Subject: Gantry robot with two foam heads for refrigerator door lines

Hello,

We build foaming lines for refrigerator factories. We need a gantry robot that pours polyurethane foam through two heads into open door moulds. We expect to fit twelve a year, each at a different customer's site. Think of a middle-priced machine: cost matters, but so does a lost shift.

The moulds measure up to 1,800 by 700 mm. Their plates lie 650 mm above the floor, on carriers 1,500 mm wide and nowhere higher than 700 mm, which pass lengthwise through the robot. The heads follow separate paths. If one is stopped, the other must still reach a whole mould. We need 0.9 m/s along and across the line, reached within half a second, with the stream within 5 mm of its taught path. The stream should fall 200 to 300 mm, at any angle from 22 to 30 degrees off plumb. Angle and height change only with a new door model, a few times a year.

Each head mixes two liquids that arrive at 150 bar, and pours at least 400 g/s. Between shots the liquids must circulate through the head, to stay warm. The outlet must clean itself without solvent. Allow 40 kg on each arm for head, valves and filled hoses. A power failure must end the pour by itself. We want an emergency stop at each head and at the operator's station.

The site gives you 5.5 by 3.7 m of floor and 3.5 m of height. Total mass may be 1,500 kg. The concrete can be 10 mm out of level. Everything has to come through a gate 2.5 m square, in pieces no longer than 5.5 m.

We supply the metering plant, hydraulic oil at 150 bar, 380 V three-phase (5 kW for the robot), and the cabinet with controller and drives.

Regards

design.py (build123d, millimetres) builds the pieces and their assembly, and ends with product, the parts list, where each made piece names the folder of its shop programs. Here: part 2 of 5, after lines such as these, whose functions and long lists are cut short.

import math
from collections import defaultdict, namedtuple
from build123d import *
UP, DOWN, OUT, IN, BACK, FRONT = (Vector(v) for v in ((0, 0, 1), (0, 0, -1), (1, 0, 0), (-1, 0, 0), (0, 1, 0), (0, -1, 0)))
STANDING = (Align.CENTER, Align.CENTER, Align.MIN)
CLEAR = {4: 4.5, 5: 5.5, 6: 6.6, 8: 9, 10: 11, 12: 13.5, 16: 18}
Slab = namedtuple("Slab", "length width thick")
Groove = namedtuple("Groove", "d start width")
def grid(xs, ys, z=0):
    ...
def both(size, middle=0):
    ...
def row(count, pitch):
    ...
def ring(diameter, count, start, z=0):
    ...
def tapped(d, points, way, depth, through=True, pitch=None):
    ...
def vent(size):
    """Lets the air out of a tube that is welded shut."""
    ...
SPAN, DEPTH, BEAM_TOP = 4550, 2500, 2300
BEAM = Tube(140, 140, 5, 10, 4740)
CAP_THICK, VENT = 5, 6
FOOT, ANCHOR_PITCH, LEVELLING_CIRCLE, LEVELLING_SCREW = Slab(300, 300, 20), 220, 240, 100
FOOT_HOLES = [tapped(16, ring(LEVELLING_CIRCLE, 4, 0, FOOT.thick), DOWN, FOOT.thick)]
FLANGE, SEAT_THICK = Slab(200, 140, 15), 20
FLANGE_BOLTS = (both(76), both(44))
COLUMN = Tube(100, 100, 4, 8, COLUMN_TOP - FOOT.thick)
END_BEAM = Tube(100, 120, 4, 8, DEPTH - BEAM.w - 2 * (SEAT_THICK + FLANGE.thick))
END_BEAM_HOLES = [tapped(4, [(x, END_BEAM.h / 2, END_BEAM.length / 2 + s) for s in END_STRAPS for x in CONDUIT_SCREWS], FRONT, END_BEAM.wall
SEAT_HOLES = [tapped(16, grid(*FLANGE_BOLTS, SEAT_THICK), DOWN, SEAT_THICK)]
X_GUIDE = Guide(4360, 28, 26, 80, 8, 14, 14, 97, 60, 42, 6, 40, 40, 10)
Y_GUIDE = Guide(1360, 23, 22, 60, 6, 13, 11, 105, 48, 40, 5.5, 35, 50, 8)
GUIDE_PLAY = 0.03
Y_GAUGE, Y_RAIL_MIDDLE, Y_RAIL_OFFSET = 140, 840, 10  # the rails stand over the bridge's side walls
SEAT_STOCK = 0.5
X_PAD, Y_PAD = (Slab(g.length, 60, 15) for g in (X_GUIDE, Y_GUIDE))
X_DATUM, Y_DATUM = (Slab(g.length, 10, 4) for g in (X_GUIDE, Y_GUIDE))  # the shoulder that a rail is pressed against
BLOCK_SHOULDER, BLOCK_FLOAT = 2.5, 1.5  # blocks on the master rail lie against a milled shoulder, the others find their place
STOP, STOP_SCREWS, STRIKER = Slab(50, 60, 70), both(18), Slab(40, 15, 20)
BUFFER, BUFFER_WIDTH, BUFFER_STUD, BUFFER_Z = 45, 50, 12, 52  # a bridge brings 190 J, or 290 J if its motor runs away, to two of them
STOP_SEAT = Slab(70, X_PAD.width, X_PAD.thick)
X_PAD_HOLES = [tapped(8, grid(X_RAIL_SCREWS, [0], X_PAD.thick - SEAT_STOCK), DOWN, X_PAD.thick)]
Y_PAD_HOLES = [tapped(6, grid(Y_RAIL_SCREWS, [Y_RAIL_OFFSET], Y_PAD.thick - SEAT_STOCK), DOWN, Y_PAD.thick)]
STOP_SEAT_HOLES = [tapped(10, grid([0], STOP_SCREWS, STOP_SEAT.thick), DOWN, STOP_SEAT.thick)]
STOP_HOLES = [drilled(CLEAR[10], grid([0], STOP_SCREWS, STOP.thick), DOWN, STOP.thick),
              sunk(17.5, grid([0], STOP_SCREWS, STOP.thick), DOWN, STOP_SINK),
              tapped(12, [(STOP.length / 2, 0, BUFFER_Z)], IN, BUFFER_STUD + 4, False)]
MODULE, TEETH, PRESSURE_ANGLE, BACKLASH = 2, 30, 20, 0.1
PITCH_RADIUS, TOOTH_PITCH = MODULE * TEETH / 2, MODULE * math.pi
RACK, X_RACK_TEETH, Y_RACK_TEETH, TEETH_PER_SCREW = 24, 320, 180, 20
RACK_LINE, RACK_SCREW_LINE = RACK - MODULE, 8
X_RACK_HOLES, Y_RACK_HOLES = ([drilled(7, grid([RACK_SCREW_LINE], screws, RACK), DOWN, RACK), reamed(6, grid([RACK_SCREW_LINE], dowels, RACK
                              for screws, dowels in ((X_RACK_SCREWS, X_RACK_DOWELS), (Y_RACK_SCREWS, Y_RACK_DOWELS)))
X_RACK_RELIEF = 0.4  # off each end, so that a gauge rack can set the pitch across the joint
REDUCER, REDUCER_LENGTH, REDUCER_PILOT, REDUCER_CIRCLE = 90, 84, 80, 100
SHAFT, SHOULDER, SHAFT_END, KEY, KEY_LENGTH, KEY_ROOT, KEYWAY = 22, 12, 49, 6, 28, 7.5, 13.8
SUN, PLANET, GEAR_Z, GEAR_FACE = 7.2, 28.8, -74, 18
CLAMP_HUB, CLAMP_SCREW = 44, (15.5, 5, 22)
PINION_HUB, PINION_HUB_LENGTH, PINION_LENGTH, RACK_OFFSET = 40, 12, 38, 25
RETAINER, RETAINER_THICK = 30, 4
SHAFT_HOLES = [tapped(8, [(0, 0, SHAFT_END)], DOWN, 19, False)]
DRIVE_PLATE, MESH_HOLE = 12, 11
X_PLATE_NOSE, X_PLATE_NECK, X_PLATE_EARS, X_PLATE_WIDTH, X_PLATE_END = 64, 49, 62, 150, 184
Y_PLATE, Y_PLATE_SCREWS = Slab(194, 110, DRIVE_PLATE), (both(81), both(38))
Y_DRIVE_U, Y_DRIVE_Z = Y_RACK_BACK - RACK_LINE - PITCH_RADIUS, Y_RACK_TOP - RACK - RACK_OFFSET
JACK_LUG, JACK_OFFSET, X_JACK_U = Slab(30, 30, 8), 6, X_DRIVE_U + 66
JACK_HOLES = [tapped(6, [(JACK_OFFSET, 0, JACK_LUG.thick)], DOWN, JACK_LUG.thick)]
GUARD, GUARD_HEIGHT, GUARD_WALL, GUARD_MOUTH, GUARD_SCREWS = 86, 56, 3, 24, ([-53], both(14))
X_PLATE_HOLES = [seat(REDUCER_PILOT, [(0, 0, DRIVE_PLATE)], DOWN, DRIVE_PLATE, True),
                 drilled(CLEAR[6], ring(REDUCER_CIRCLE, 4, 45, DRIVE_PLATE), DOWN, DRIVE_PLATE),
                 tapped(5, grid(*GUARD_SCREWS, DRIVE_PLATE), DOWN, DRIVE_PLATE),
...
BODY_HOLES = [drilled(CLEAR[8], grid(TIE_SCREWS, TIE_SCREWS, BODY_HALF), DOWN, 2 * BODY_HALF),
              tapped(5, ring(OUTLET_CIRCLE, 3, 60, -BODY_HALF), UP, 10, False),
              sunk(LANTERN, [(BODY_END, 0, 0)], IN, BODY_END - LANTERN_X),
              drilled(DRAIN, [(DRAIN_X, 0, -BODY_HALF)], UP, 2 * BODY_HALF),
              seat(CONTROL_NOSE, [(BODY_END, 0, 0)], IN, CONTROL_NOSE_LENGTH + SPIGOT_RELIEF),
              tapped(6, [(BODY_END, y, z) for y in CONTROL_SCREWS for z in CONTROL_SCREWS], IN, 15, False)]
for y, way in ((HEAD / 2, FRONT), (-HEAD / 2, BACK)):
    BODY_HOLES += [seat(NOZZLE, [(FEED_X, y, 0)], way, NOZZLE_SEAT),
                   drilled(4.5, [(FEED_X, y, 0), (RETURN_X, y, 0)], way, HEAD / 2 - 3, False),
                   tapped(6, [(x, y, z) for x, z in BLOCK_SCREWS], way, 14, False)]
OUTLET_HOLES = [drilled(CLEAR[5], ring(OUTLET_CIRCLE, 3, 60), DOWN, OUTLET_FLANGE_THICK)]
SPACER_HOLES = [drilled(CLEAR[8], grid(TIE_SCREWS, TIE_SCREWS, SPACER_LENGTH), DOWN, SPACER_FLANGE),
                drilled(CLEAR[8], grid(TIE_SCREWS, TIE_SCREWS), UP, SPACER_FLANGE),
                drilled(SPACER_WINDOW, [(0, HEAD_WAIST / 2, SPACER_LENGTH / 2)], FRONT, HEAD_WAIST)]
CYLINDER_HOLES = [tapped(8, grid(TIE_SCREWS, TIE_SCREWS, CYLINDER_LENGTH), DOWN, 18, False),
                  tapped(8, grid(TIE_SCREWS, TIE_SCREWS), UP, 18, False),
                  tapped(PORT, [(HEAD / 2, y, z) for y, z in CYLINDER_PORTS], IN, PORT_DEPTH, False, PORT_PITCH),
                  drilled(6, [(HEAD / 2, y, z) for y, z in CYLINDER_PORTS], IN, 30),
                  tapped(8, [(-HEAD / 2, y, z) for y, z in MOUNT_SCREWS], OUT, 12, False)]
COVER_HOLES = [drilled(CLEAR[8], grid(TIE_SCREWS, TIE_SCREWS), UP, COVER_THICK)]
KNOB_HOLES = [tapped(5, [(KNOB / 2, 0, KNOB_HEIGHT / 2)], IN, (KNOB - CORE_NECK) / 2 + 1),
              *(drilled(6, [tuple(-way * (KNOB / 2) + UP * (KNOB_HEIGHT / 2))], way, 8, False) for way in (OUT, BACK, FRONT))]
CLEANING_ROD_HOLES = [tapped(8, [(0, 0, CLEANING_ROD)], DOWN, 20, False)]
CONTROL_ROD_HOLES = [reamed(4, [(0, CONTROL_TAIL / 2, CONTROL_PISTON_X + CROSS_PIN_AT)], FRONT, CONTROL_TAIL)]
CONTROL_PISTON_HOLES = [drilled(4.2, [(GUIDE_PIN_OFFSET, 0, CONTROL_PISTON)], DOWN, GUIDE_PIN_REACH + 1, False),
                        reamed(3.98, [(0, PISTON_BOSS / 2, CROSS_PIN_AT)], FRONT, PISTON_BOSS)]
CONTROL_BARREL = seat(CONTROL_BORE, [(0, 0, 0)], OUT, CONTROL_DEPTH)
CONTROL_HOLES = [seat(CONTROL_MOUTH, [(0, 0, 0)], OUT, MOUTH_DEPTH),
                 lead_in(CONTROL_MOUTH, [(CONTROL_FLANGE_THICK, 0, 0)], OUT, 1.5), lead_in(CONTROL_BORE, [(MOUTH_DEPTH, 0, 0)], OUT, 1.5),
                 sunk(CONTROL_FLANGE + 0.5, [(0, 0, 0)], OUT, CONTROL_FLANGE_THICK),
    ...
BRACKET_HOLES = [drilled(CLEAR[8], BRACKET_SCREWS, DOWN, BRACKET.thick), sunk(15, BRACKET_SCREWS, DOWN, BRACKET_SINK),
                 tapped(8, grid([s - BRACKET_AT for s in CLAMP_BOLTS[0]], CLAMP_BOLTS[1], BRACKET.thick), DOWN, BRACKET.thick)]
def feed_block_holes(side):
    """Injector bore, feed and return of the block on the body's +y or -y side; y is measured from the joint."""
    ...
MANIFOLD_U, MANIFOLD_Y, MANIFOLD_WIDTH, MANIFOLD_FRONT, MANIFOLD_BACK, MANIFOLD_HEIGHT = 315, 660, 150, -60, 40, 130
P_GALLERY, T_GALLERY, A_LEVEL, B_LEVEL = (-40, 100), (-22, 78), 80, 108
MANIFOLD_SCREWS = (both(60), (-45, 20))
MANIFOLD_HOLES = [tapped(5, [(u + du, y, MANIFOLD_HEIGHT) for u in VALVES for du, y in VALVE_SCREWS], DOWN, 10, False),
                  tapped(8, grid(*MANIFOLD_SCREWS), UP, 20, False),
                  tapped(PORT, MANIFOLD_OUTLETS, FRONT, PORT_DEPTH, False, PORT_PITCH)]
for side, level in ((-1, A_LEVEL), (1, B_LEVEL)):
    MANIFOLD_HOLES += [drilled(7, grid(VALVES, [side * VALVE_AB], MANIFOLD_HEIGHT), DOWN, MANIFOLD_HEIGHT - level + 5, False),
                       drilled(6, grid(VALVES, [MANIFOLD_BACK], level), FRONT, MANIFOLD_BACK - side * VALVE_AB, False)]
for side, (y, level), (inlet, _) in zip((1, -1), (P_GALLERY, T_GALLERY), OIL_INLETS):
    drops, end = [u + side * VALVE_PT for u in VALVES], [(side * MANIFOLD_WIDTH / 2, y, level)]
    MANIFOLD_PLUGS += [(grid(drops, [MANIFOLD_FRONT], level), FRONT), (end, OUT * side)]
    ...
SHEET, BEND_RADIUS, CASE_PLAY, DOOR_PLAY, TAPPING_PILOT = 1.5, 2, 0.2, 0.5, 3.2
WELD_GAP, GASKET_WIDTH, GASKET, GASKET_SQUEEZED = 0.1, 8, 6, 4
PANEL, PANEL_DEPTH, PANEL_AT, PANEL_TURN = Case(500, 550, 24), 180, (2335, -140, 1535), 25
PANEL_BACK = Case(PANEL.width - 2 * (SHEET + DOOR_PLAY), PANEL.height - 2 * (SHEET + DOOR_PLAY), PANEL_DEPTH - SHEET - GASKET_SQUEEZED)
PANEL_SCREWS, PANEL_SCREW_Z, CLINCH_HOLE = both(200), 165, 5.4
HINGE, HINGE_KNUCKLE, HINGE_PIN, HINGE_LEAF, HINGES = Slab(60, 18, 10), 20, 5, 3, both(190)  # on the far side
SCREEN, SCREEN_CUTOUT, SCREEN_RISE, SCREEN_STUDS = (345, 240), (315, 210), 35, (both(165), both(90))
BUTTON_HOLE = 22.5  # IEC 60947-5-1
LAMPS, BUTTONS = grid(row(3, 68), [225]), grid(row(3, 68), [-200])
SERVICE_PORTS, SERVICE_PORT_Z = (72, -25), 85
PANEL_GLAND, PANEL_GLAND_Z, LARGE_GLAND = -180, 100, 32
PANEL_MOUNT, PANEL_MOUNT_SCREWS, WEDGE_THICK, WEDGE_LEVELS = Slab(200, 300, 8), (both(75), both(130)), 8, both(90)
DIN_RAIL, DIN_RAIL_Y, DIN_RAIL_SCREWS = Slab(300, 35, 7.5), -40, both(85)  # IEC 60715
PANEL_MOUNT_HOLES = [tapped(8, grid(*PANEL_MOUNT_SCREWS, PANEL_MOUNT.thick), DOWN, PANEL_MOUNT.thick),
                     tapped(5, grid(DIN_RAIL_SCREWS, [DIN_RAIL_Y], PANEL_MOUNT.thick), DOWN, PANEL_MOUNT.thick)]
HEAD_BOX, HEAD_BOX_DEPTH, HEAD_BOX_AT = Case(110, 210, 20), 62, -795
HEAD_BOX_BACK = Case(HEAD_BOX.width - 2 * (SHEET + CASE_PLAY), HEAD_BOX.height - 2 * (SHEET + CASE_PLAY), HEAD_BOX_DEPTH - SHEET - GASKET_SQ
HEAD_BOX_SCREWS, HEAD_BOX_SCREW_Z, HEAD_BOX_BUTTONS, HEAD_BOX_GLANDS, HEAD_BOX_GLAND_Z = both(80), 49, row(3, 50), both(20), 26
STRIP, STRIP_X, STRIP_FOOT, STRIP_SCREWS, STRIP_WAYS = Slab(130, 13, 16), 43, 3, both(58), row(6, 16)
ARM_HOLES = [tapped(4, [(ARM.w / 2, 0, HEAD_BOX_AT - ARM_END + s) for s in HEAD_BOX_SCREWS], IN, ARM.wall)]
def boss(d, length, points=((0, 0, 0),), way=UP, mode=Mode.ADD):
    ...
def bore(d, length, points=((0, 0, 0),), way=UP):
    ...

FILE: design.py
def drill(table):
    for holes in table:
        if holes.kind == "lead":
            with Locations(*(Plane(p, z_dir=holes.way) for p in holes.points)):
                Cone(holes.d / 2 + holes.depth * math.tan(math.radians(30)), holes.d / 2, holes.depth, align=STANDING, mode=Mode.SUBTRACT)
        else:
            bore(holes.d, holes.depth, holes.points, holes.way)


def brick(xs, ys, zs, mode=Mode.ADD):
    with Locations(tuple(sum(ends) / 2 for ends in (xs, ys, zs))):
        Box(*(abs(b - a) for a, b in (xs, ys, zs)), mode=mode)


def hexagon(flats, start, height, way=UP, at=(0, 0, 0), mode=Mode.ADD):
    with BuildSketch(Plane(at, z_dir=way).offset(start)) as sketch:
        RegularPolygon(flats / 2, 6, major_radius=False)
    extrude(sketch.sketch, height, mode=mode)


def square(side, corner, start, height):
    with BuildSketch(Plane.XY.offset(start)) as sketch:
        Rectangle(side, side)
        chamfer(sketch.vertices(), corner)
    extrude(sketch.sketch, height)


def spin(profile, mode=Mode.ADD):
    """Revolves (diameter, z) corners, closed along the axis."""
    with BuildSketch(Plane.XZ) as sketch:
        Polygon((0, profile[0][1]), *((d / 2, z) for d, z in profile), (0, profile[-1][1]), align=None)
    revolve(sketch.sketch, Axis.Z, mode=mode)


def stepped(start, *steps, lead=0.5):
    """The profile of a shaft from (diameter, end) steps, with a lead-in at both ends."""
    profile = []
    for d, end in steps:
        profile += [(d, start), (d, end)]
        start = end
    (d0, z0), (d1, z1) = profile[0], profile[-1]
    return [(d0 - 2 * lead, z0), (d0, z0 + lead), *profile[1:-1], (d1, z1 - lead), (d1 - 2 * lead, z1)]


def cut_grooves(grooves, surface):
    for groove in grooves:
        with BuildSketch(Plane.XY.offset(groove.start)) as sketch:
            Circle(max(groove.d, surface + 1) / 2)
            Circle(min(groove.d, surface - 1) / 2, mode=Mode.SUBTRACT)
        extrude(sketch.sketch, groove.width, mode=Mode.SUBTRACT)


def square_flanges(start, end):
    brick(both(HEAD / 2), both(HEAD / 2), (start - 1, end + 1), Mode.INTERSECT)


def tube(size, table=()):
    with BuildPart() as part:
        with BuildSketch():
            RectangleRounded(size.w, size.h, size.r)
            RectangleRounded(size.w - 2 * size.wall, size.h - 2 * size.wall, size.r - size.wall, mode=Mode.SUBTRACT)
        extrude(amount=size.length)
        drill(table)
    return part.part


def slab(size, table=(), corner=0, cut=()):
    """A rectangular plate or bar; cut lists (diameter, points) of plain through holes."""
    with BuildPart() as part:
        with BuildSketch() as sketch:
            Rectangle(size.length, size.width)
            if corner:
                fillet(sketch.vertices(), corner)
        extrude(amount=size.thick)
        for d, points in cut:
            bore(d, size.thick, points)
        drill(table)
    return part.part


def plate(outline, thick, table=(), corner=3, cut=(), slots=(), seats=()):
    """slots: (middle, overall length, width, angle); seats: (xs, ys) of what is milled from the underside for guide blocks."""
    with BuildPart() as part:
        with BuildSketch() as sketch:
            Polygon(*outline, align=None)
            fillet(sketch.vertices(), corner)
            for middle, length, width, angle in slots:
                with Locations(middle):
                    SlotOverall(length, width, rotation=angle, mode=Mode.SUBTRACT)
        extrude(amount=thick, dir=UP)
        for d, points in cut:
            bore(d, thick, points)
        for xs, ys in seats:
            brick(xs, ys, (0, BLOCK_SHOULDER), Mode.SUBTRACT)
        drill(table)
    return part.part


def channel(plane, width, depth, length, sheet):
    """Adds a sheet with both edges bent up."""
    with BuildSketch(plane) as sketch:
        with Locations((0, depth)):
            RectangleRounded(width, 2 * depth, BEND_RADIUS + sheet)
            RectangleRounded(width - 2 * sheet, 2 * (depth - sheet), BEND_RADIUS, mode=Mode.SUBTRACT)
            Rectangle(width, depth, align=(Align.CENTER, Align.MIN), mode=Mode.SUBTRACT)
    extrude(sketch.sketch, length / 2, both=True)


def pan(size):
    """Adds a sheet with four edges bent up. The flanges meet edge to edge, and each corner with its relief is welded shut."""
    relief = BEND_RADIUS + 1.5 * SHEET
    channel(Plane.XZ, size.width, size.depth, size.height - 2 * relief, SHEET)
    channel(Plane.YZ, size.height, size.depth, size.width - 2 * relief, SHEET)
    for x, y in zip(both((size.width - SHEET) / 2), both((size.height - SHEET) / 2)):
        brick(both(SHEET / 2, x), both(size.height / 2 - SHEET - WELD_GAP), (relief, size.depth))
        brick(both(size.width / 2 - SHEET - WELD_GAP), both(SHEET / 2, y), (relief, size.depth))


def rail_pad(size, guide, offset, table):
    """Its seat is ground from the datum strip outward."""
    with BuildPart() as part:
        Box(*size, align=STANDING)
        brick(both(size.length), (offset - guide.width / 2, size.width), (size.thick - SEAT_STOCK, size.thick), Mode.SUBTRACT)
        drill(table)
    return part.part


def datum_strip(size):
    """Its ground edge lies on y = 0."""
    with BuildPart() as part:
        brick(both(size.length / 2), (SEAT_STOCK - size.width, 0), (0, size.thick))
    return part.part


def dog_slot(screws, y=0):
    return [((sum(screws) / 2, y), screws[1] - screws[0] + 2 * DOG_SETTING + CLEAR[5], CLEAR[5], 0)]


CENTRE = [(0, 0, 0)]


# ---------------------------------------------------------------- portal
def make_foot():
    return slab(FOOT, FOOT_HOLES, corner=10, cut=[(20, grid(both(ANCHOR_PITCH / 2), both(ANCHOR_PITCH / 2))), (40, CENTRE)])


def make_column():
    return tube(COLUMN)


def make_flange():
    return slab(FLANGE, corner=5, cut=[(CLEAR[16], grid(*FLANGE_BOLTS)), (70, CENTRE)])


def make_flange_seat():
    return slab(FLANGE._replace(thick=SEAT_THICK), SEAT_HOLES, 5, [(90, CENTRE)])


def make_front_beam():
    return tube(BEAM, FRONT_BEAM_HOLES)


def make_rear_beam():
    return tube(BEAM, REAR_BEAM_HOLES)


def make_end_beam():
    return tube(END_BEAM, END_BEAM_HOLES)


def make_beam_cap():
    return slab(Slab(BEAM.w, BEAM.h, CAP_THICK), corner=BEAM.r)


def make_x_rail_pad():
    return rail_pad(X_PAD, X_GUIDE, 0, X_PAD_HOLES)


def make_x_datum_strip():
    return datum_strip(X_DATUM)


def make_stop_bracket():
    return slab(STOP_BRACKET, STOP_BRACKET_HOLES)


def make_stop_seat():
    return slab(STOP_SEAT, STOP_SEAT_HOLES)


def make_end_stop():
    return slab(STOP, STOP_HOLES)


def make_striker():
    return slab(STRIKER)


def make_rack_ledge():
    return slab(LEDGE, LEDGE_HOLES)


def make_switch_rail():
    return slab(SWITCH_RAIL, SWITCH_RAIL_HOLES)


def make_x_dog():
    """Its long upper edge trips the home switch, the short lower one the limit."""
    x, y = X_DOG.length / 2, X_DOG.width / 2
    return plate([(X_DOG_STEP - x, -y), (x, -y), (x, y), (-x, y), (-x, 0), (X_DOG_STEP - x, 0)], X_DOG.thick, slots=dog_slot(X_DOG_SCREWS))


def tray(length, screws):
    with BuildPart() as part:
        channel(Plane.YZ, TRAY_WIDTH, TRAY_SIDE, length, TRAY_SHEET)
        bore(CLEAR[6], TRAY_SHEET, screws)
    return part.part


def make_x_tray():
    return tray(X_TRAY_LENGTH, grid(X_TRAY_ARMS, TRAY_SCREWS) + grid([X_RUN_START + CHAIN_END / 2 - X_TRAY_X], TRAY_SCREWS))


def make_x_tray_arm():
    return slab(X_TRAY_ARM, X_TRAY_ARM_HOLES)


def make_supply_plate():
    sleeves = [(hand * x, y - SUPPLY_Y, 0) for hand in (-1, 1) for x, y in SUPPLY_SLEEVES]
    return slab(SUPPLY_PLATE, SUPPLY_HOLES, 3, [(SLEEVE + 0.4, sleeves), (32, grid(both(CONNECTOR_AT[0]), [CONNECTOR_AT[1] - SUPPLY_Y]))])


def make_hose_sleeve():
    with BuildPart() as part:
        boss(SLEEVE, SLEEVE_LENGTH)
        bore(PORT, SLEEVE_LENGTH)
    return part.part


# ---------------------------------------------------------------- drives
def rack(teeth, table, relief=0):
    lean = math.tan(math.radians(PRESSURE_ANGLE))
    root, mouth = TOOTH_PITCH / 4 - 1.25 * MODULE * lean, TOOTH_PITCH / 4 + MODULE * lean
    with BuildPart() as part:
        with BuildSketch():
            Rectangle(RACK, teeth * TOOTH_PITCH - 2 * relief, align=(Align.MIN, Align.CENTER))
            with Locations(*((RACK_LINE, y) for y in row(teeth + 1, TOOTH_PITCH))):
                Polygon((-1.25 * MODULE, -root), (MODULE, -mouth), (MODULE, mouth), (-1.25 * MODULE, root), align=None, mode=Mode.SUBTRACT)
        extrude(amount=RACK)
        drill(table)
    return part.part


def make_x_rack():
    return rack(X_RACK_TEETH, X_RACK_HOLES, X_RACK_RELIEF)


def make_y_rack():
    return rack(Y_RACK_TEETH, Y_RACK_HOLES)


def make_pinion():
    base, root, tip = PITCH_RADIUS * math.cos(math.radians(PRESSURE_ANGLE)), PITCH_RADIUS - 1.25 * MODULE, PITCH_RADIUS + MODULE

    def involute(r):
        angle = math.acos(min(base / r, 1))
        return math.tan(angle) - angle

    def flank(r, side):
        angle = side * ((TOOTH_PITCH / 2 - BACKLASH) / (2 * PITCH_RADIUS) + involute(PITCH_RADIUS) - involute(r))
        return (r * math.cos(angle), r * math.sin(angle))

    with BuildSketch() as tooth:
        with BuildLine():
            for side in (-1, 1):
                ThreePointArc(flank(base, side), flank(PITCH_RADIUS, side), flank(tip, side))
            ThreePointArc(flank(tip, -1), (tip, 0), flank(tip, 1))
            Polyline(flank(base, 1), flank(root - 1, 1), flank(root - 1, -1), flank(base, -1))
        make_face()
    with BuildPart() as part:
        with BuildSketch(Plane.XY.offset(PINION_HUB_LENGTH)):
            Circle(root)
            with PolarLocations(0, TEETH):
                add(tooth.sketch)
        extrude(amount=PINION_LENGTH - PINION_HUB_LENGTH)
        boss(PINION_HUB, PINION_HUB_LENGTH)
        spin([(SHAFT + 1, 0), (SHAFT, 0.5), (SHAFT, PINION_LENGTH)], Mode.SUBTRACT)
        brick((0, KEYWAY), both(KEY / 2), (0, PINION_LENGTH), Mode.SUBTRACT)
    return part.part


def make_pinion_retainer():
    return washer(CLEAR[8], RETAINER, RETAINER_THICK)


def make_pinion_guard():
    """A cup that is open toward the rack."""
    (x,), (y0, y1) = GUARD_SCREWS
    with BuildPart() as part:
        with BuildSketch():
            Circle(GUARD / 2)
            with Locations((x + 9, 0)):
                RectangleRounded(36, y1 - y0 + 18, 9)
        extrude(amount=GUARD_HEIGHT)
        bore(GUARD - 2 * GUARD_WALL, GUARD_HEIGHT - GUARD_WALL)
        brick((GUARD_MOUTH, GUARD), both(GUARD), (0, GUARD_HEIGHT), Mode.SUBTRACT)
        bore(CLEAR[5], GUARD_HEIGHT, grid(*GUARD_SCREWS))
    return part.part


def make_x_drive_plate():
    half = [(-X_PLATE_NOSE, -X_PLATE_NECK), (X_PLATE_EARS, -X_PLATE_NECK), (X_PLATE_EARS, -X_PLATE_WIDTH / 2), (X_PLATE_END, -X_PLATE_WIDTH / 2)]
    return plate(half + [(x, -y) for x, y in reversed(half)], DRIVE_PLATE, X_PLATE_HOLES)


def make_y_drive_plate():
    (x0, x1), (y0, y1) = both(Y_PLATE.length / 2, -Y_DRIVE_U), both(Y_PLATE.width / 2)
    return plate([(x0, y0), (x1, y0), (x1, y1), (x0, y1)], DRIVE_PLATE, Y_PLATE_HOLES)


def make_jack_lug():
    return slab(JACK_LUG, JACK_HOLES)


# ---------------------------------------------------------------- bridge
def make_bridge_beam():
    return tube(BRIDGE, BRIDGE_HOLES)


def make_bridge_cap():
    return slab(Slab(BRIDGE.w, BRIDGE.h, CAP_THICK), corner=BRIDGE.r)


def saddle(start, block_seat, table):
    y0, y1 = both(SADDLE.width / 2)
    return plate([(start, y0), (SADDLE_END, y0), (SADDLE_END, y1), (start, y1)], SADDLE.thick, table, seats=[((start, SADDLE_END), block_seat)])


def make_front_saddle():
    return saddle(SADDLE_END - SADDLE.length, FRONT_BLOCK_SEAT, FRONT_SADDLE_HOLES)


def make_rear_saddle():
    return saddle(REAR_SADDLE_START, REAR_BLOCK_SEAT, REAR_SADDLE_HOLES)


def make_buffer_post():
    return slab(BUFFER_POST, BUFFER_POST_HOLES)


def make_bumper_bar():
    return slab(BUMPER, BUMPER_HOLES)


def make_y_rail_pad():
    return rail_pad(Y_PAD, Y_GUIDE, Y_RAIL_OFFSET, Y_PAD_HOLES)


def make_y_datum_strip():
    return datum_strip(Y_DATUM)


def make_dog_seat():
    return slab(DOG_SEAT, DOG_SEAT_HOLES)


def make_y_dog():
    x, y = Y_DOG.length / 2, Y_DOG.width / 2
    return plate([(-x, -y), (x, -y), (x, y), (-x, y)], Y_DOG.thick, slots=dog_slot(Y_DOG_SCREWS, Y_DOG_SLOT))


def make_rack_rib():
    (u0, u1), top = both(RACK_BAR.width / 2, RACK_BAR_U), RACK_RIB.length / 2
    return plate([(u0, -RACK_DROP), (u1, -RACK_DROP), (top, 0), (-top, 0)], RACK_RIB.thick, corner=1)


def make_drop_post():
    return tube(DROP_POST, vent(DROP_POST))


def make_rack_bar():
    return slab(RACK_BAR, RACK_BAR_HOLES)


def make_switch_hanger():
    return slab(SWITCH_HANGER, SWITCH_HANGER_HOLES)


def make_y_tray_arm():
    return slab(Y_TRAY_ARM, Y_TRAY_ARM_HOLES)


def make_y_tray():
    return tray(Y_TRAY_LENGTH, grid(Y_TRAY_SCREWS, TRAY_SCREWS) + grid([Y_RUN_START + CHAIN_END / 2 - Y_TRAY_Y], TRAY_SCREWS))


def make_chain_mast():
    return tube(MAST, vent(MAST))


def make_mast_arm():
    return slab(MAST_ARM, MAST_ARM_HOLES)


def make_upright_pad():
    return slab(UPRIGHT_PAD, UPRIGHT_PAD_HOLES)


def make_upright_foot():
    return slab(UPRIGHT_FOOT, corner=3, cut=[(CLEAR[8], grid(*UPRIGHT_SCREWS)), (10, grid(UPRIGHT_POSTS, [0]))])


def make_upright_post():
    return tube(UPRIGHT_POST)


def make_upright_rung():
    return tube(UPRIGHT_RUNG, vent(UPRIGHT_RUNG))


def make_upright_head():
    return slab(UPRIGHT_HEAD, corner=3)


def make_bulkhead():
    return slab(BULKHEAD, corner=3, cut=[(UNION_THREAD + 0.5, [(u, z, 0) for u, z in PIPES])])


def make_pipe():
    return washer(PIPE - 2 * PIPE_WALL, PIPE, PIPE_LENGTH)


# ---------------------------------------------------------------- slide, hanger and arm
def make_slide_plate():
    half, ear, notch = CAGE / 2, SHELF_POST_Y - SLIDE_Y - 30, SLIDE_NOTCH / 2
    front = [(-half, -half), (-notch, -half), (-notch, -SLIDE_NOTCH_V), (notch, -SLIDE_NOTCH_V), (notch, -half)]
    outline = [*front, (SHELF_POST_U - 55, -half), (SHELF_POST_U - 30, ear), (half, ear), *((-u, -v) for u, v in front), (-half, half)]
    return plate(outline, SLIDE_THICK, SLIDE_HOLES, 5, seats=[(us, (ear, half)) for us in SLIDE_SEATS])


def make_left_slide_plate():
    with BuildPart() as part:
        add(make_slide_plate())
        mirror(about=Plane.YZ, mode=Mode.REPLACE)
    return part.part


def make_shelf_post():
    return tube(SHELF_POST, vent(SHELF_POST))


def make_valve_shelf():
    return plate(SHELF_OUTLINE, SHELF_THICK, SHELF_HOLES, 5, [
        (SLEEVE + 0.4, [(u, y, 0) for u, y in SHELF_SLEEVES]),
        (64, [(MANIFOLD_U, MANIFOLD_Y + (P_GALLERY[0] + T_GALLERY[0]) / 2, 0)]),
        (CLEAR[8], [(MANIFOLD_U + u, MANIFOLD_Y + y, 0) for u, y, _ in grid(*MANIFOLD_SCREWS)])])


def make_hanger_bar():
    return slab(TOP_BAR, TOP_BAR_HOLES)


def make_corner_post():
    return tube(CAGE_POST, CORNER_POST_HOLES)


def make_middle_post():
    return tube(CAGE_POST)


def windowed(size, window, shift=0, table=(), cut=()):
    with BuildPart() as part:
        with BuildSketch():
            Rectangle(size.length, size.width)
            with Locations((shift, 0)):
                RectangleRounded(*window, 4, mode=Mode.SUBTRACT)
        extrude(amount=size.thick)
        for d, points in cut:
            bore(d, size.thick, points)
        drill(table)
    return part.part


def make_hanger_floor():
    return windowed(Slab(CAGE, CAGE, CAGE_FLOOR), FLOOR_WINDOW, table=CAGE_FLOOR_HOLES)


def make_window_plate():
    return windowed(WINDOW_PLATE, (WINDOW, WINDOW), WINDOW_RISE)


def make_hose_guide():
    return windowed(HOSE_GUIDE, HOSE_GUIDE_WINDOW)


def make_clamp_pad():
    return slab(CLAMP_PAD, CLAMP_PAD_HOLES)


def make_drive_ledge():
    return slab(DRIVE_LEDGE, DRIVE_LEDGE_HOLES)


def make_splash_cover():
    return slab(SKIRT, corner=3, cut=[(5, grid(*SKIRT_SCREWS))])


def make_neck_flange():
    return windowed(NECK_FLANGE, NECK_WINDOW, cut=[(12, grid(*NECK_BOLTS))])

def make_cheek():
    """Its origin is the arm's pivot. The clamp bolt meets the ends of the slot at the ends of the tilt."""
    top, back = NECK_Z - PIVOT_Z, CHEEK_FRONT + CHEEK.length
    bottom, slant, swing = top - CHEEK.width, ARM_SLANT - ARM_TILT / 2, math.radians(ARM_TILT / 2)
    middle = Vector(0, -ARM_CLAMP_RADIUS * math.cos(swing)).rotate(Axis.Z, slant)
    slot = (middle, 2 * ARM_CLAMP_RADIUS * math.sin(swing) + 12, CLEAR[12], slant)
    return plate([(CHEEK_FRONT, bottom), (back, bottom), (back, top), (CHEEK_FRONT, top)], CHEEK.thick, CHEEK_HOLES, 2, slots=[slot])


def make_tongue():
    (wide, narrow), (top, waist, end) = (w / 2 for w in TONGUE_WIDTHS), (z - PIVOT_Z for z in TONGUE_LEVELS)
    half = [(end, -narrow), (waist, -narrow), (waist, -wide), (top, -wide)]
    screws = grid([z - PIVOT_Z for z in TONGUE_SCREWS], both(CHEEK_U + CHEEK.thick / 2))
    return plate(half + [(x, -y) for x, y in reversed(half)], TONGUE_THICK, cut=[(10, screws), (STAY_HOLE, [(STAY_Z - PIVOT_Z, 0, 0)])])


def make_arm():
    return tube(ARM, ARM_HOLES)


def make_arm_pad():
    return slab(ARM_PAD, ARM_PAD_HOLES, 5)


def make_arm_shim():
    return slab(ARM_PAD._replace(thick=ARM_SHIM), corner=5, cut=[(CLEAR[12], grid(ARM_PAD_BOLTS, [0]))])


def make_stay_lug():
    return slab(STAY_LUG, STAY_LUG_HOLES)


def make_wing_plate():
    """The clamp bolts meet the ends of the slots at the ends of the height setting."""
    with BuildPart() as part:
        with BuildSketch():
            RectangleRounded(WING.length, WING.width, 5)
            with Locations(*((0, y) for y in CLAMP_BOLTS[1])):
                SlotOverall(CLAMP_BOLTS[0][1] - CLAMP_BOLTS[0][0] + 2 * HEIGHT_TRAVEL + 8, WING_SLOT, mode=Mode.SUBTRACT)
        extrude(amount=WING.thick)
    return part.part


def make_head_bracket():
    return slab(BRACKET, BRACKET_HOLES, 5)


def make_lift_lug():
    return slab(LIFT_LUG, LIFT_LUG_HOLES)


def make_lift_block():
    return slab(LIFT_BLOCK, LIFT_BLOCK_HOLES)


def make_manifold():
    with BuildPart() as part:
        brick(both(MANIFOLD_WIDTH / 2), (MANIFOLD_FRONT, MANIFOLD_BACK), (0, MANIFOLD_HEIGHT))
        drill(MANIFOLD_HOLES)
    return part.part


# ---------------------------------------------------------------- mixing head
OUTLET_PROFILE = stepped(-OUTLET_LENGTH, (OUTLET_TUBE, -OUTLET_FLANGE_THICK), (OUTLET_FLANGE, 0), (SPIGOT - ROD_PLAY, SPIGOT_HEIGHT))
SPACER_PROFILE = stepped(-SPIGOT_HEIGHT, (SPIGOT - SPIGOT_PLAY, 0), (HEAD_CORNERS, SPACER_LENGTH))
SPACER_WAIST = Groove(HEAD_WAIST, SPACER_FLANGE, SPACER_LENGTH - 2 * SPACER_FLANGE)
CYLINDER_PROFILE = stepped(0, (HEAD_CORNERS, CYLINDER_LENGTH))
CYLINDER_BORE = [(CLEANING_MOUTH + 1.5, 0), (CLEANING_MOUTH, 2), (CLEANING_MOUTH, MOUTH_DEPTH), (CLEANING_BORE, MOUTH_DEPTH + 3),
                 (CLEANING_BORE, CYLINDER_LENGTH - 2), (CLEANING_BORE + 1.5, CYLINDER_LENGTH)]
CYLINDER_WAIST = Groove(HEAD_WAIST, CYLINDER_FLANGE, CYLINDER_LENGTH - 2 * CYLINDER_FLANGE)
GLAND_PROFILE = stepped(-GLAND_FLANGE_THICK, (GLAND_FLANGE - SPIGOT_PLAY, 0), (CLEANING_MOUTH - PLAY, GLAND_SPIGOT))
PISTON_PROFILE = stepped(0, (PISTON_BOSS, PISTON_SOCKET), (CLEANING_BORE - PISTON_PLAY, PISTON_LENGTH))
CLEANING_ROD_PROFILE = [(OUTLET - 0.6, 0), (OUTLET - ROD_PLAY, 0.3), (OUTLET - ROD_PLAY, CLEANING_ROD - ROD_LEAD), (OUTLET - 2, CLEANING_ROD)]
COVER_PROFILE = stepped(-GLAND_SPIGOT, (CLEANING_BORE - PLAY, 0), (HEAD_CORNERS, COVER_THICK), (COVER_BOSS, COVER_HEIGHT))
COVER_BORE = [(CORE_LAND + 1.5, -GLAND_SPIGOT), (CORE_LAND, 2 - GLAND_SPIGOT), (CORE_LAND, GLAND_SPIGOT)]  # with a lead-in for the core's O-ring
CORE_PROFILE = stepped(CORE_LEVELS[0], *zip((CORE_LAND - PLAY, CORE_THREAD, CORE_NECK - PLAY), CORE_LEVELS[1:]))
CORE_RELIEF = Groove(CORE_THREAD - 2.4, CORE_LEVELS[1], 3)
KNOB_PROFILE = stepped(0, (KNOB, KNOB_HEIGHT), lead=1)
CONTROL_GLAND_PROFILE = stepped(-CONTROL_NOSE_LENGTH, (CONTROL_NOSE - SPIGOT_PLAY, 0), (CONTROL_FLANGE, CONTROL_FLANGE_THICK), (CONTROL_MOUTH - PLAY, GLAND_SPIGOT))
CONTROL_PISTON_PROFILE = stepped(0, (PISTON_BOSS, CONTROL_BOSS), (CONTROL_BORE - PISTON_PLAY, CONTROL_PISTON - 4), (CONTROL_BORE - 4, CONTROL_PISTON))
CONTROL_ROD_PROFILE = [(CHAMBER - ROD_PLAY, CHAMBER_START), (CHAMBER - ROD_PLAY, CONTROL_PISTON_X + CONTROL_SINK - ROD_LEAD),
                       (CONTROL_TAIL - PLAY, CONTROL_PISTON_X + CONTROL_SINK), (CONTROL_TAIL - PLAY, CONTROL_ROD_END - 0.5), (CONTROL_TAIL - 1, CONTROL_ROD_END)]
NOZZLE_PROFILE = stepped(0, (NOZZLE - PLAY, NOZZLE_LENGTH - NOZZLE_HEAD_LENGTH), (NOZZLE_HEAD - PLAY, NOZZLE_LENGTH), lead=0.3)
NEEDLE_PROFILE = [(NEEDLE_TIP, 0), (NEEDLE, (NEEDLE - NEEDLE_TIP) / 2), *stepped(0, (NEEDLE, NEEDLE_SHOULDER), (NEEDLE_STEM - PLAY, NEEDLE_LENGTH))[2:]]
SPRING_SEAT_PROFILE = [(SPRING_SEAT, -SPRING_SEAT_THICK), (SPRING_SEAT, 0), (SPRING_PIN, 0), (SPRING_PIN, SPRING_PIN_LENGTH)]
PRESSURE_PROFILE = [(PRESSURE_THREAD - 1.4, 0), (PRESSURE_THREAD, 0.7), (PRESSURE_THREAD, PRESSURE_SHANK)]
PRESSURE_RELIEF = Groove(PRESSURE_THREAD - 1.6, PRESSURE_SHANK - 3, 3)


def make_mixing_body():
    with BuildPart() as part:
        brick((-HEAD / 2, BODY_END), both(HEAD / 2), both(BODY_HALF))
        drill(BODY_BORES + BODY_HOLES)
    return part.part


def make_outlet_tube():
    with BuildPart() as part:
        spin(OUTLET_PROFILE)
        bore(OUTLET, OUTLET_LENGTH + SPIGOT_HEIGHT, [(0, 0, -OUTLET_LENGTH)])
        drill(OUTLET_HOLES)
    return part.part


def make_spacer_housing():
    with BuildPart() as part:
        spin(SPACER_PROFILE)
        cut_grooves([SPACER_WAIST], HEAD_CORNERS)
        square_flanges(-SPIGOT_HEIGHT, SPACER_LENGTH)
        bore(SPACER_BORE, SPACER_LENGTH + SPIGOT_HEIGHT, [(0, 0, SPACER_LENGTH)], DOWN)
        bore(GLAND_FLANGE, GLAND_FLANGE_THICK, [(0, 0, SPACER_LENGTH)], DOWN)
        drill(SPACER_HOLES)
    return part.part


def make_cleaning_cylinder():
    with BuildPart() as part:
        spin(CYLINDER_PROFILE)
        cut_grooves([CYLINDER_WAIST], HEAD_CORNERS)
        square_flanges(0, CYLINDER_LENGTH)
        spin(CYLINDER_BORE, Mode.SUBTRACT)
        drill(CYLINDER_HOLES)
    return part.part


def make_rod_gland():
    with BuildPart() as part:
        spin(GLAND_PROFILE)
        bore(OUTLET + GLAND_PLAY, GLAND_FLANGE_THICK + GLAND_SPIGOT, [(0, 0, -GLAND_FLANGE_THICK)])
        cut_grooves([GLAND_GROOVE], CLEANING_MOUTH)
        cut_grooves([CLEANING_SCRAPER, CLEANING_ROD_SEAL], OUTLET)
    return part.part


def make_cleaning_piston():
    with BuildPart() as part:
        spin(PISTON_PROFILE)
        cut_grooves([CLEANING_GUIDE, CLEANING_SEAL], CLEANING_BORE)
        bore(CLEAR[8], PISTON_LENGTH)
        bore(OUTLET, PISTON_SOCKET)
        bore(14, PISTON_SINK, [(0, 0, PISTON_LENGTH)], DOWN)
    return part.part


def make_cleaning_rod():
    with BuildPart() as part:
        spin(CLEANING_ROD_PROFILE)
        drill(CLEANING_ROD_HOLES)
    return part.part


def make_cylinder_cover():
    with BuildPart() as part:
        spin(COVER_PROFILE)
        cut_grooves([COVER_GROOVE], CLEANING_BORE)
        square_flanges(-GLAND_SPIGOT, COVER_HEIGHT)
        spin(COVER_BORE, Mode.SUBTRACT)
        bore(CORE_THREAD, COVER_HEIGHT)
        drill(COVER_HOLES)
    return part.part


def make_stroke_core():
    with BuildPart() as part:
        spin(CORE_PROFILE)
        cut_grooves([CORE_GROOVE], CORE_LAND)
        cut_grooves([CORE_RELIEF], CORE_THREAD)
        bore(SWITCH_NOSE, CORE_LEVELS[3] - CORE_LEVELS[0], [(0, 0, CORE_LEVELS[0])])
        bore(12, SWITCH_TAP, [(0, 0, CORE_LEVELS[3])], DOWN)
    return part.part


def make_stroke_knob():
    with BuildPart() as part:
        spin(KNOB_PROFILE)
        bore(CORE_NECK, KNOB_HEIGHT)
        drill(KNOB_HOLES)
    return part.part


def make_control_cylinder():
    with BuildPart() as part:
        brick((0, CONTROL_LENGTH), both(CONTROL_BLOCK / 2), (-BODY_HALF, CONTROL_TOP))
        drill([CONTROL_BARREL, *CONTROL_HOLES])
    return part.part


def make_control_gland():
    with BuildPart() as part:
        spin(CONTROL_GLAND_PROFILE)
        bore(CHAMBER + GLAND_PLAY, CONTROL_NOSE_LENGTH + GLAND_SPIGOT, [(0, 0, -CONTROL_NOSE_LENGTH)])
        cut_grooves([CONTROL_GLAND_GROOVE], CONTROL_MOUTH)
        cut_grooves([CONTROL_SCRAPER, CONTROL_ROD_SEAL], CHAMBER)
    return part.part


def make_control_piston():
    with BuildPart() as part:
        spin(CONTROL_PISTON_PROFILE)
        cut_grooves([CONTROL_GUIDE, CONTROL_SEAL], CONTROL_BORE)
        bore(CONTROL_TAIL, CONTROL_SOCKET)
        bore(CHAMBER + PISTON_PLAY, CONTROL_SINK)
        drill(CONTROL_PISTON_HOLES)
    return part.part


def make_control_rod():
    """With the rod forward, its two grooves lead each liquid from its nozzle to its return, and its hollow tip is flush with the outlet.

    z runs from the outlet's axis. A cross pin keys the rod to its piston; it is the same either way round.
    """
    with BuildPart() as part:
        spin(CONTROL_ROD_PROFILE)
        bore(2 * CONTROL_TIP, 2 * CHAMBER, [(-CHAMBER, 0, 0)], OUT)
        for way in (BACK, FRONT):
            floor = way * (CHAMBER / 2 - GROOVE_DEPTH) + UP * ((FEED_X + RETURN_X) / 2)
            with BuildSketch(Plane(floor, x_dir=UP, z_dir=way)):
                SlotCenterToCenter(RETURN_X - FEED_X, GROOVE_WIDTH)
            extrude(amount=GROOVE_DEPTH, mode=Mode.SUBTRACT)
        drill(CONTROL_ROD_HOLES)
    return part.part


def feed_block(side):
    with BuildPart() as part:
        brick(BLOCK_X, (0, side * BLOCK_THICK), both(BODY_HALF))
        drill(feed_block_holes(side))
    return part.part


def make_polyol_block():
    return feed_block(1)


def make_isocyanate_block():
    return feed_block(-1)


def make_nozzle():
    """Its O-ring keeps it in the feed block, and a lever goes under its head."""
    with BuildPart() as part:
        spin(NOZZLE_PROFILE)
        cut_grooves([NOZZLE_GROOVE], NOZZLE_HEAD)
        bore(ORIFICE, NOZZLE_FLOOR)
        bore(NOZZLE_BORE, NOZZLE_LENGTH, [(0, 0, NOZZLE_FLOOR)])
    return part.part


def make_needle():
    with BuildPart() as part:
        spin(NEEDLE_PROFILE)
        cut_grooves([NEEDLE_GROOVE], NEEDLE_STEM)
    return part.part


def make_spring_seat():
    with BuildPart() as part:
        spin(SPRING_SEAT_PROFILE)
    return part.part


def make_pressure_screw():
    with BuildPart() as part:
        spin(PRESSURE_PROFILE)
        cut_grooves([PRESSURE_RELIEF], PRESSURE_THREAD)
        hexagon(PRESSURE_FLATS, PRESSURE_SHANK, PRESSURE_LENGTH - PRESSURE_SHANK)
        bore(PRESSURE_BORE, PRESSURE_DEPTH)
    return part.part


def make_needle_spring():
    return washer(SPRING - 2 * SPRING_WIRE, SPRING, SPRING_FITTED)


# ---------------------------------------------------------------- boxes
def panel_plane():
    turn = math.radians(PANEL_TURN)
    return Plane(PANEL_AT, x_dir=(math.cos(turn), -math.sin(turn), 0), z_dir=(-math.sin(turn), -math.cos(turn), 0))


def make_panel_wedge():
    """Its origin is the middle of the column's front face."""
    on_mount = [panel_plane().from_local_coords((x, 0, -PANEL_MOUNT.thick)) - Vector(SPAN / 2, -COLUMN.h / 2, 0) for x in (-90, 60)]
    return plate([*((p.X, p.Y) for p in on_mount), (38, 0), (-38, 0)], WEDGE_THICK, corner=1)


def make_panel_mount():
    return slab(PANEL_MOUNT, PANEL_MOUNT_HOLES, 5)


def make_panel_back():
    with BuildPart() as part:
        pan(PANEL_BACK)
        bore(CLEAR[8], SHEET, grid(*PANEL_MOUNT_SCREWS))
        bore(CLEAR[5], SHEET, grid(DIN_RAIL_SCREWS, [DIN_RAIL_Y]))
        bore(BUTTON_HOLE, SHEET, grid([-PANEL_BACK.width / 2], SERVICE_PORTS, SERVICE_PORT_Z), OUT)
        bore(LARGE_GLAND + 0.5, SHEET, [(PANEL_GLAND, PANEL_BACK.height / 2, PANEL_GLAND_Z)], FRONT)
        bore(CLINCH_HOLE, SHEET, grid([-PANEL_BACK.width / 2], PANEL_SCREWS, PANEL_SCREW_Z), OUT)
    return part.part


def make_panel_front():
    """The door, built face down."""
    with BuildPart() as part:
        pan(PANEL)
        with BuildSketch():
            with Locations((0, SCREEN_RISE)):
                RectangleRounded(*SCREEN_CUTOUT, 1)
        extrude(amount=SHEET, mode=Mode.SUBTRACT)
        bore(CLEAR[4], SHEET, [(x, y + SCREEN_RISE, 0) for x, y, _ in grid(*SCREEN_STUDS)])
        bore(BUTTON_HOLE, SHEET, LAMPS + BUTTONS)
        bore(CLEAR[4], SHEET, grid([PANEL.width / 2], PANEL_SCREWS, PANEL_DEPTH - PANEL_SCREW_Z), IN)
    return part.part


def make_head_box_back():
    with BuildPart() as part:
        pan(HEAD_BOX_BACK)
        bore(CLEAR[4], SHEET, grid([0], HEAD_BOX_SCREWS))
        bore(TAPPING_PILOT, SHEET, grid([STRIP_X], STRIP_SCREWS))
        bore(12.5, SHEET, grid(HEAD_BOX_GLANDS, [HEAD_BOX_BACK.height / 2], HEAD_BOX_GLAND_Z), FRONT)
        bore(TAPPING_PILOT, HEAD_BOX.height, [(0, -HEAD_BOX.height / 2, HEAD_BOX_SCREW_Z)], BACK)
    return part.part


def make_head_box_cover():
    """Built face down."""
    with BuildPart() as part:
        pan(HEAD_BOX)
        bore(BUTTON_HOLE, SHEET, grid([0], HEAD_BOX_BUTTONS))
        bore(CLEAR[4], HEAD_BOX.height, [(0, -HEAD_BOX.height / 2, HEAD_BOX_DEPTH - HEAD_BOX_SCREW_Z)], BACK)
    return part.part


# ---------------------------------------------------------------- bought: standard parts
SPANNER = {4: 7, 6: 10, 8: 13, 10: 16, 12: 18, 16: 24, 20: 30, 22: 27, 30: 41, 32: 38}


def cap_screw(d, length):
    head, key = {4: (7, 3), 5: (8.5, 4), 6: (10, 5), 8: (13, 6), 10: (16, 8), 12: (18, 10)}[d]
    with BuildPart() as part:
        spin([(d - 1.2, -length), (d, 0.6 - length), (d, 0), (head, 0), (head, d)])
        hexagon(key, d / 2, d / 2, mode=Mode.SUBTRACT)
    return part.part


def button_screw(d, length):
    head, key = {4: (7.6, 2.5), 5: (9.5, 3), 6: (10.5, 4)}[d]
    with BuildPart() as part:
        spin([(d, -length), (d, 0), (head, 0), (head, 0.1 * d), (0.8 * d, 0.55 * d)])
        hexagon(key, 0.2 * d, d, mode=Mode.SUBTRACT)
    return part.part


def hex_bolt(d, length):
    with BuildPart() as part:
        spin([(d - 1.2, -length), (d, 0.6 - length), (d, 0)])
        hexagon(SPANNER[d], 0, {6: 4, 8: 5.3, 10: 6.4, 12: 7.5, 16: 10}[d])
    return part.part


def nut(d, height):
    with BuildPart() as part:
        hexagon(SPANNER[d], 0, height)
        bore(d, height)
    return part.part


def washer(inner, outer, height):
    with BuildPart() as part:
        boss(outer, height)
        bore(inner, height)
    return part.part


def turned(profile):
    with BuildPart() as part:
        spin(profile)
    return part.part


def o_ring(inner, cord):
    with BuildPart() as part:
        Torus((inner + cord) / 2, cord / 2)
    return part.part


def seal_ring(section):
    """Revolves a closed section of (diameter, z) corners."""
    with BuildPart() as part:
        with BuildSketch(Plane.XZ):
            Polygon(*((d / 2, z) for d, z in section), align=None)
        revolve(axis=Axis.Z)
    return part.part


def piston_seal(d, groove):
    half = groove.width / 2 - 0.2
    return seal_ring([(groove.d, -half / 2), (d - 1, -half), (d + 1, 0), (d - 1, half), (groove.d, half / 2)])


def rod_seal(d, groove):
    """Its lips face the oil, toward z."""
    half = groove.width / 2 - 0.25
    return seal_ring([(d + 0.4, -half), (groove.d - 0.4, -half), (groove.d + 0.6, half), (groove.d - 2, half), ((d + groove.d) / 2, -half / 2), (d + 2, half), (d - 0.6, half)])


def scraper(d, groove):
    half = groove.width / 2 - 0.1
    return seal_ring([(d - 0.6, -half), (groove.d + 0.2, -half), (groove.d + 0.2, half), (d + 2, half)])


def guide_ring(d, groove):
    half = groove.width / 2 - 0.05
    return seal_ring([(groove.d, -half), (d - PLAY, -half), (d - PLAY, half), (groove.d, half)])


def make_stay_pin():
    with BuildPart() as part:
        spin([(10, -STAY_PIN - 16), (10, -STAY_PIN), (12, -STAY_PIN), (12, 0), (18, 0), (18, 9)])
        hexagon(6, 4, 5, mode=Mode.SUBTRACT)
    return part.part


def make_clinch_nut():
    with BuildPart() as part:
        spin([(CLINCH_HOLE, -0.9), (CLINCH_HOLE, 0), (7.9, 0), (7.9, 2)])
        bore(4, 3, [(0, 0, 2)], DOWN)
    return part.part


def gasket(lid):
    width, height = (size - 2 * SHEET for size in lid[:2])
    with BuildPart() as part:
        with BuildSketch():
            Rectangle(width, height)
            Rectangle(width - 2 * GASKET_WIDTH, height - 2 * GASKET_WIDTH, mode=Mode.SUBTRACT)
        extrude(amount=GASKET)
    return part.part


def make_box_hinge():
    """The half with the two outer knuckles; its axis is y. The door's leaf comes to lie on it."""
    r = HINGE.thick / 2
    with BuildPart() as part:
        boss(HINGE.thick, HINGE.length, [(0, -HINGE.length / 2, 0)], BACK)
        brick((-r - SHEET - DOOR_PLAY, r - HINGE_LEAF), both(HINGE.length / 2), (-HINGE.width, -1))
        brick(both(2 * r), both(HINGE_KNUCKLE / 2 + 0.2), both(r + 0.5), Mode.SUBTRACT)
        bore(HINGE_PIN, HINGE.length, [(0, -HINGE.length / 2, 0)], BACK)
    return part.part


def make_door_hinge():
    r = HINGE.thick / 2
    with BuildPart() as part:
        boss(HINGE.thick, HINGE_KNUCKLE, [(0, -HINGE_KNUCKLE / 2, 0)], BACK)
        brick((-r, HINGE_LEAF - r), both(HINGE_KNUCKLE / 2), (0, HINGE.width))
        bore(HINGE_PIN + 0.2, HINGE_KNUCKLE, [(0, -HINGE_KNUCKLE / 2, 0)], BACK)
    return part.part


def make_stay():
    with BuildPart() as part:
        boss(12, STAY_LENGTH)
        boss(25, STAY_EYE, [(-STAY_EYE / 2, 0, 0)], OUT)
        bore(12.2, STAY_EYE, [(-STAY_EYE / 2, 0, 0)], OUT)
    return part.part


def make_buffer():
    end = 0.36 * BUFFER_WIDTH
    with BuildPart() as part:
        with BuildSketch(Plane.XZ):
            with BuildLine():
                Polyline((end, 0), (0, 0), (0, BUFFER), (end, BUFFER))
                ThreePointArc((end, BUFFER), (BUFFER_WIDTH / 2, BUFFER / 2), (end, 0))
            make_face()
        revolve(axis=Axis.Z)
        boss(12, BUFFER_STUD, way=DOWN)
    return part.part


def make_key():
    with BuildPart() as part:
        with BuildSketch(Plane.YZ.offset(KEY_ROOT)):
            with Locations((0, (SHOULDER + SHAFT_END) / 2)):
                SlotOverall(KEY_LENGTH, KEY, rotation=90)
        extrude(amount=KEY)
    return part.part


# ---------------------------------------------------------------- bought: guides, motors and reducers
def rail_section(guide, play):
    w, h = guide.width / 2 + play, guide.height
    half = [(w, 0), (w, 0.3 * h + play), (w - 3, 0.3 * h + 3 + play), (w - 3, 0.7 * h - 3 - play), (w, 0.7 * h - play), (w, h - 2 + play), (w - 2, h + play)]
    with BuildSketch(Plane.YZ) as sketch:
        Polygon(*half, *((-y, z) for y, z in reversed(half)), align=None)
    return sketch.sketch


def rail(guide, screws):
    with BuildPart() as part:
        extrude(rail_section(guide, 0), guide.length / 2, both=True)
        bore(guide.screw + 1, guide.height, grid(screws, [0]))
        bore(guide.counterbore, guide.height, grid(screws, [0], guide.seat))
    return part.part


def block_holes(guide):
    return [tapped(guide.screw, grid(both(guide.stride / 2), both(guide.pattern / 2), guide.top), DOWN, guide.thread, False)]


def guide_block(guide):
    """Steel body between two ball returns with wipers, and a grease nipple."""
    with BuildPart() as part:
        brick(both(0.36 * guide.block_length), both(guide.block_width / 2), (guide.gap, guide.top))
        brick(both(guide.block_length / 2), both(guide.block_width / 2 - 1), (guide.gap, guide.top - 1))
        extrude(rail_section(guide, GUIDE_PLAY), guide.block_length, both=True, mode=Mode.SUBTRACT)
        hexagon(7, 0, 10, OUT, (guide.block_length / 2, 0, guide.top - 8))
        drill(block_holes(guide))
    return part.part


def reducer_holes(motor):
    return [tapped(6, ring(REDUCER_CIRCLE, 4, 45), DOWN, 15, False),
            tapped(motor.screw, ring(motor.circle, 4, 45, -REDUCER_LENGTH - motor.adapter), UP, 16)]


def clamp_holes(motor):
    return [tapped(5, [(CLAMP_SCREW[0], -0.75, CLAMP_SCREW[2] - REDUCER_LENGTH - motor.adapter)], FRONT, 14)]


def reducer_housing(motor):
    """Output flange, ring gear and motor adapter; the shaft points along z."""
    back = -REDUCER_LENGTH - motor.adapter
    with BuildPart() as part:
        spin([(REDUCER - 2, back), (REDUCER - 2, 0), (REDUCER_PILOT - PLAY, 0), (REDUCER_PILOT - PLAY, 9), (REDUCER_PILOT - 2, 10)])
        square(REDUCER, 4, -22, 22)
        square(motor.square, 5, back, 16)
        spin([(motor.pilot, back), (motor.pilot, back + motor.pilot_height + 1), (CLAMP_HUB + 6, back + motor.pilot_height + 1), (CLAMP_HUB + 6, -REDUCER_LENGTH - 10),
              (30, -REDUCER_LENGTH - 10), (30, GEAR_Z - 2), (SUN + 2 * PLANET, GEAR_Z - 2), (SUN + 2 * PLANET, -42),
              (35, -42), (35, 10)], Mode.SUBTRACT)
        drill(reducer_holes(motor))
        bore(11, REDUCER, clamp_holes(motor)[0].points, BACK)
    return part.part


def reducer_sun(motor):
    """Sun gear at its pitch circle, on the slit clamp hub that takes the motor shaft."""
    face = -REDUCER_LENGTH - motor.adapter
    with BuildPart() as part:
        spin(stepped(face + 12, (CLAMP_HUB, -REDUCER_LENGTH - 10.1), (30 - 2 * PLAY, GEAR_Z - 3), (SUN - 0.1, GEAR_Z + GEAR_FACE)))
        bore(motor.shaft, motor.shaft_length + 1, [(0, 0, face)])
        brick((0, CLAMP_HUB), both(0.75), (face, face + 32), Mode.SUBTRACT)
        bore(CLEAR[5], CLAMP_HUB, clamp_holes(motor)[0].points, BACK)
        bore(9, CLAMP_HUB, [Vector(CLAMP_SCREW) + UP * face], BACK)
        bore(5, CLAMP_HUB, clamp_holes(motor)[0].points, FRONT)
    return part.part


def make_planet_carrier():
    """Three planets at their pitch circles, carrier and output shaft."""
    with BuildPart() as part:
        spin(stepped(GEAR_Z + GEAR_FACE + 2, (60, -42.1), (35 - 2 * PLAY, SHOULDER), (SHAFT - 0.01, SHAFT_END)))
        boss(PLANET - 0.2, GEAR_FACE, ring(SUN + PLANET, 3, 0, GEAR_Z))
        boss(10, GEAR_FACE + 4, ring(SUN + PLANET, 3, 0, GEAR_Z - 1))
        add(make_key(), mode=Mode.SUBTRACT)
        drill(SHAFT_HOLES)
    return part.part


def motor_plugs(motor):
    """Where the power and encoder cables leave their plugs."""
    return [(motor.square / 2 + 26, 0, z) for z in (62 - motor.length, 20 - motor.length)]


def motor_case(motor):
    """Flange, stator, brake and encoder cap, with two plugs."""
    with BuildPart() as part:
        square(motor.square, 5, -motor.flange, motor.flange)
        square(motor.square, 0.32 * motor.square, 36 - motor.length, motor.length - 36)
        square(motor.square - 6, 0.3 * motor.square, -motor.length, 36)
        boss(motor.pilot - PLAY, motor.pilot_height)
        boss(22, 32, motor_plugs(motor), IN)
        spin([(12, 20 - motor.length), (12, 60 - motor.length), (motor.square / 2 + 1, 60 - motor.length), (motor.square / 2 + 1, -20),
              (25, -20), (25, motor.pilot_height)], Mode.SUBTRACT)
        bore(CLEAR[motor.screw], motor.flange, ring(motor.circle, 4, 45), DOWN)
    return part.part


def motor_rotor(motor):
    return turned(stepped(21 - motor.length, (12 - 2 * PLAY, 60.1 - motor.length), (motor.square / 2, -20.1), (25 - 2 * PLAY, motor.pilot_height), (motor.shaft, motor.shaft_length)))


# ---------------------------------------------------------------- bought: energy chains, fittings and valves
FIXED_END_HOLES = [tapped(6, grid([CHAIN_END / 2], TRAY_SCREWS, -CHAIN_HEIGHT / 2), UP, 16)]
MOVING_END_HOLES = [tapped(6, grid([CHAIN_END / 2], CHAIN_SCREWS, CHAIN_HEIGHT / 2), DOWN, 18, False)]


def chain_run(length, bars, table):
    """Links that stay straight, from the end bracket on."""
    with BuildPart() as part:
        for y in CHAIN_SCREWS:
            brick((0, length), both(CHAIN_SIDE / 2, y), both(CHAIN_HEIGHT / 2))
        for x in bars:
            for z in both((CHAIN_HEIGHT - CHAIN_BAR) / 2):
                brick(both(10, x), CHAIN_SCREWS, both(CHAIN_BAR / 2, z))
        for x in range(CHAIN_PITCH, length, CHAIN_PITCH):
            for y in both(CHAIN_WIDTH / 2):
                brick(both(1.5, x), both(3, y), both(CHAIN_HEIGHT), Mode.SUBTRACT)
        boss(14, table[0].depth, table[0].points, table[0].way)
        drill(table)
    return part.part


def lower_run(links):
    return chain_run(links * CHAIN_PITCH, [(k + 0.5) * CHAIN_PITCH for k in range(links)], FIXED_END_HOLES)

def chain_bend(radius, links=6):
    """The links that lie in the bend, which bulges toward x, and the last one that lies flat in the tray."""
    half = math.pi / (2 * links)
    chord, middle = 2 * radius * math.sin(half), radius * math.cos(half)
    with BuildPart() as part:
        for k in range(links):
            turn = (2 * k + 1) * half - math.pi / 2
            outward = Vector(math.cos(turn), 0, math.sin(turn))
            link = Plane(outward * middle, x_dir=outward, z_dir=BACK)
            with BuildSketch(*(link.offset(y) for y in CHAIN_SCREWS)):
                SlotCenterToCenter(chord, CHAIN_HEIGHT - 2 * (k % 2), rotation=90)
            extrude(amount=CHAIN_SIDE / 2 - 2 * (k % 2), both=True)
            with BuildSketch(link):
                with Locations(*((x, 0) for x in both((CHAIN_HEIGHT - CHAIN_BAR) / 2 - 2))):
                    Rectangle(CHAIN_BAR, 30)
            extrude(amount=CHAIN_SCREWS[1], both=True)
        with BuildSketch(*(Plane((-CHAIN_PITCH / 2, y, -radius), x_dir=OUT, z_dir=BACK) for y in CHAIN_SCREWS)):
            SlotCenterToCenter(CHAIN_PITCH, CHAIN_HEIGHT)
        extrude(amount=CHAIN_SIDE / 2, both=True)
        pivots = [(radius * math.sin(2 * k * half), radius * math.cos(2 * k * half)) for k in range(links + 1)] + [(-CHAIN_PITCH, -radius)]
        for way in (FRONT, BACK):
            boss(30, 4, [Vector(x, 0, z) + way * (CHAIN_WIDTH / 2 + CHAIN_GLIDER) for x, z in pivots], -way)
        bore(16, 2 * CHAIN_WIDTH, [(x, -CHAIN_WIDTH, z) for x, z in pivots], BACK)
    return part.part


def make_hose_end():
    with BuildPart() as part:
        spin([(PORT, -STUD), (PORT, 0), (16, 0), (16, 20), (24, 20), (24, HOSE_END)])
        hexagon(19, 0, 16)
        bore(9, HOSE_END + STUD, [(0, 0, -STUD)])
    return part.part


def hose_elbow(offset):
    corner, neck = (0, 0, offset), offset - 15
    with BuildPart() as part:
        boss(PORT, STUD, way=DOWN)
        hexagon(19, 0, neck)
        brick(both(7), both(7), (neck, offset + 8))
        hexagon(19, 7, 13, OUT, corner)
        boss(24, ELBOW_REACH - 20, [(20, 0, offset)], OUT)
        bore(9, offset + STUD + 5, [(0, 0, -STUD)])
        bore(8, ELBOW_REACH, [corner], OUT)
    return part.part
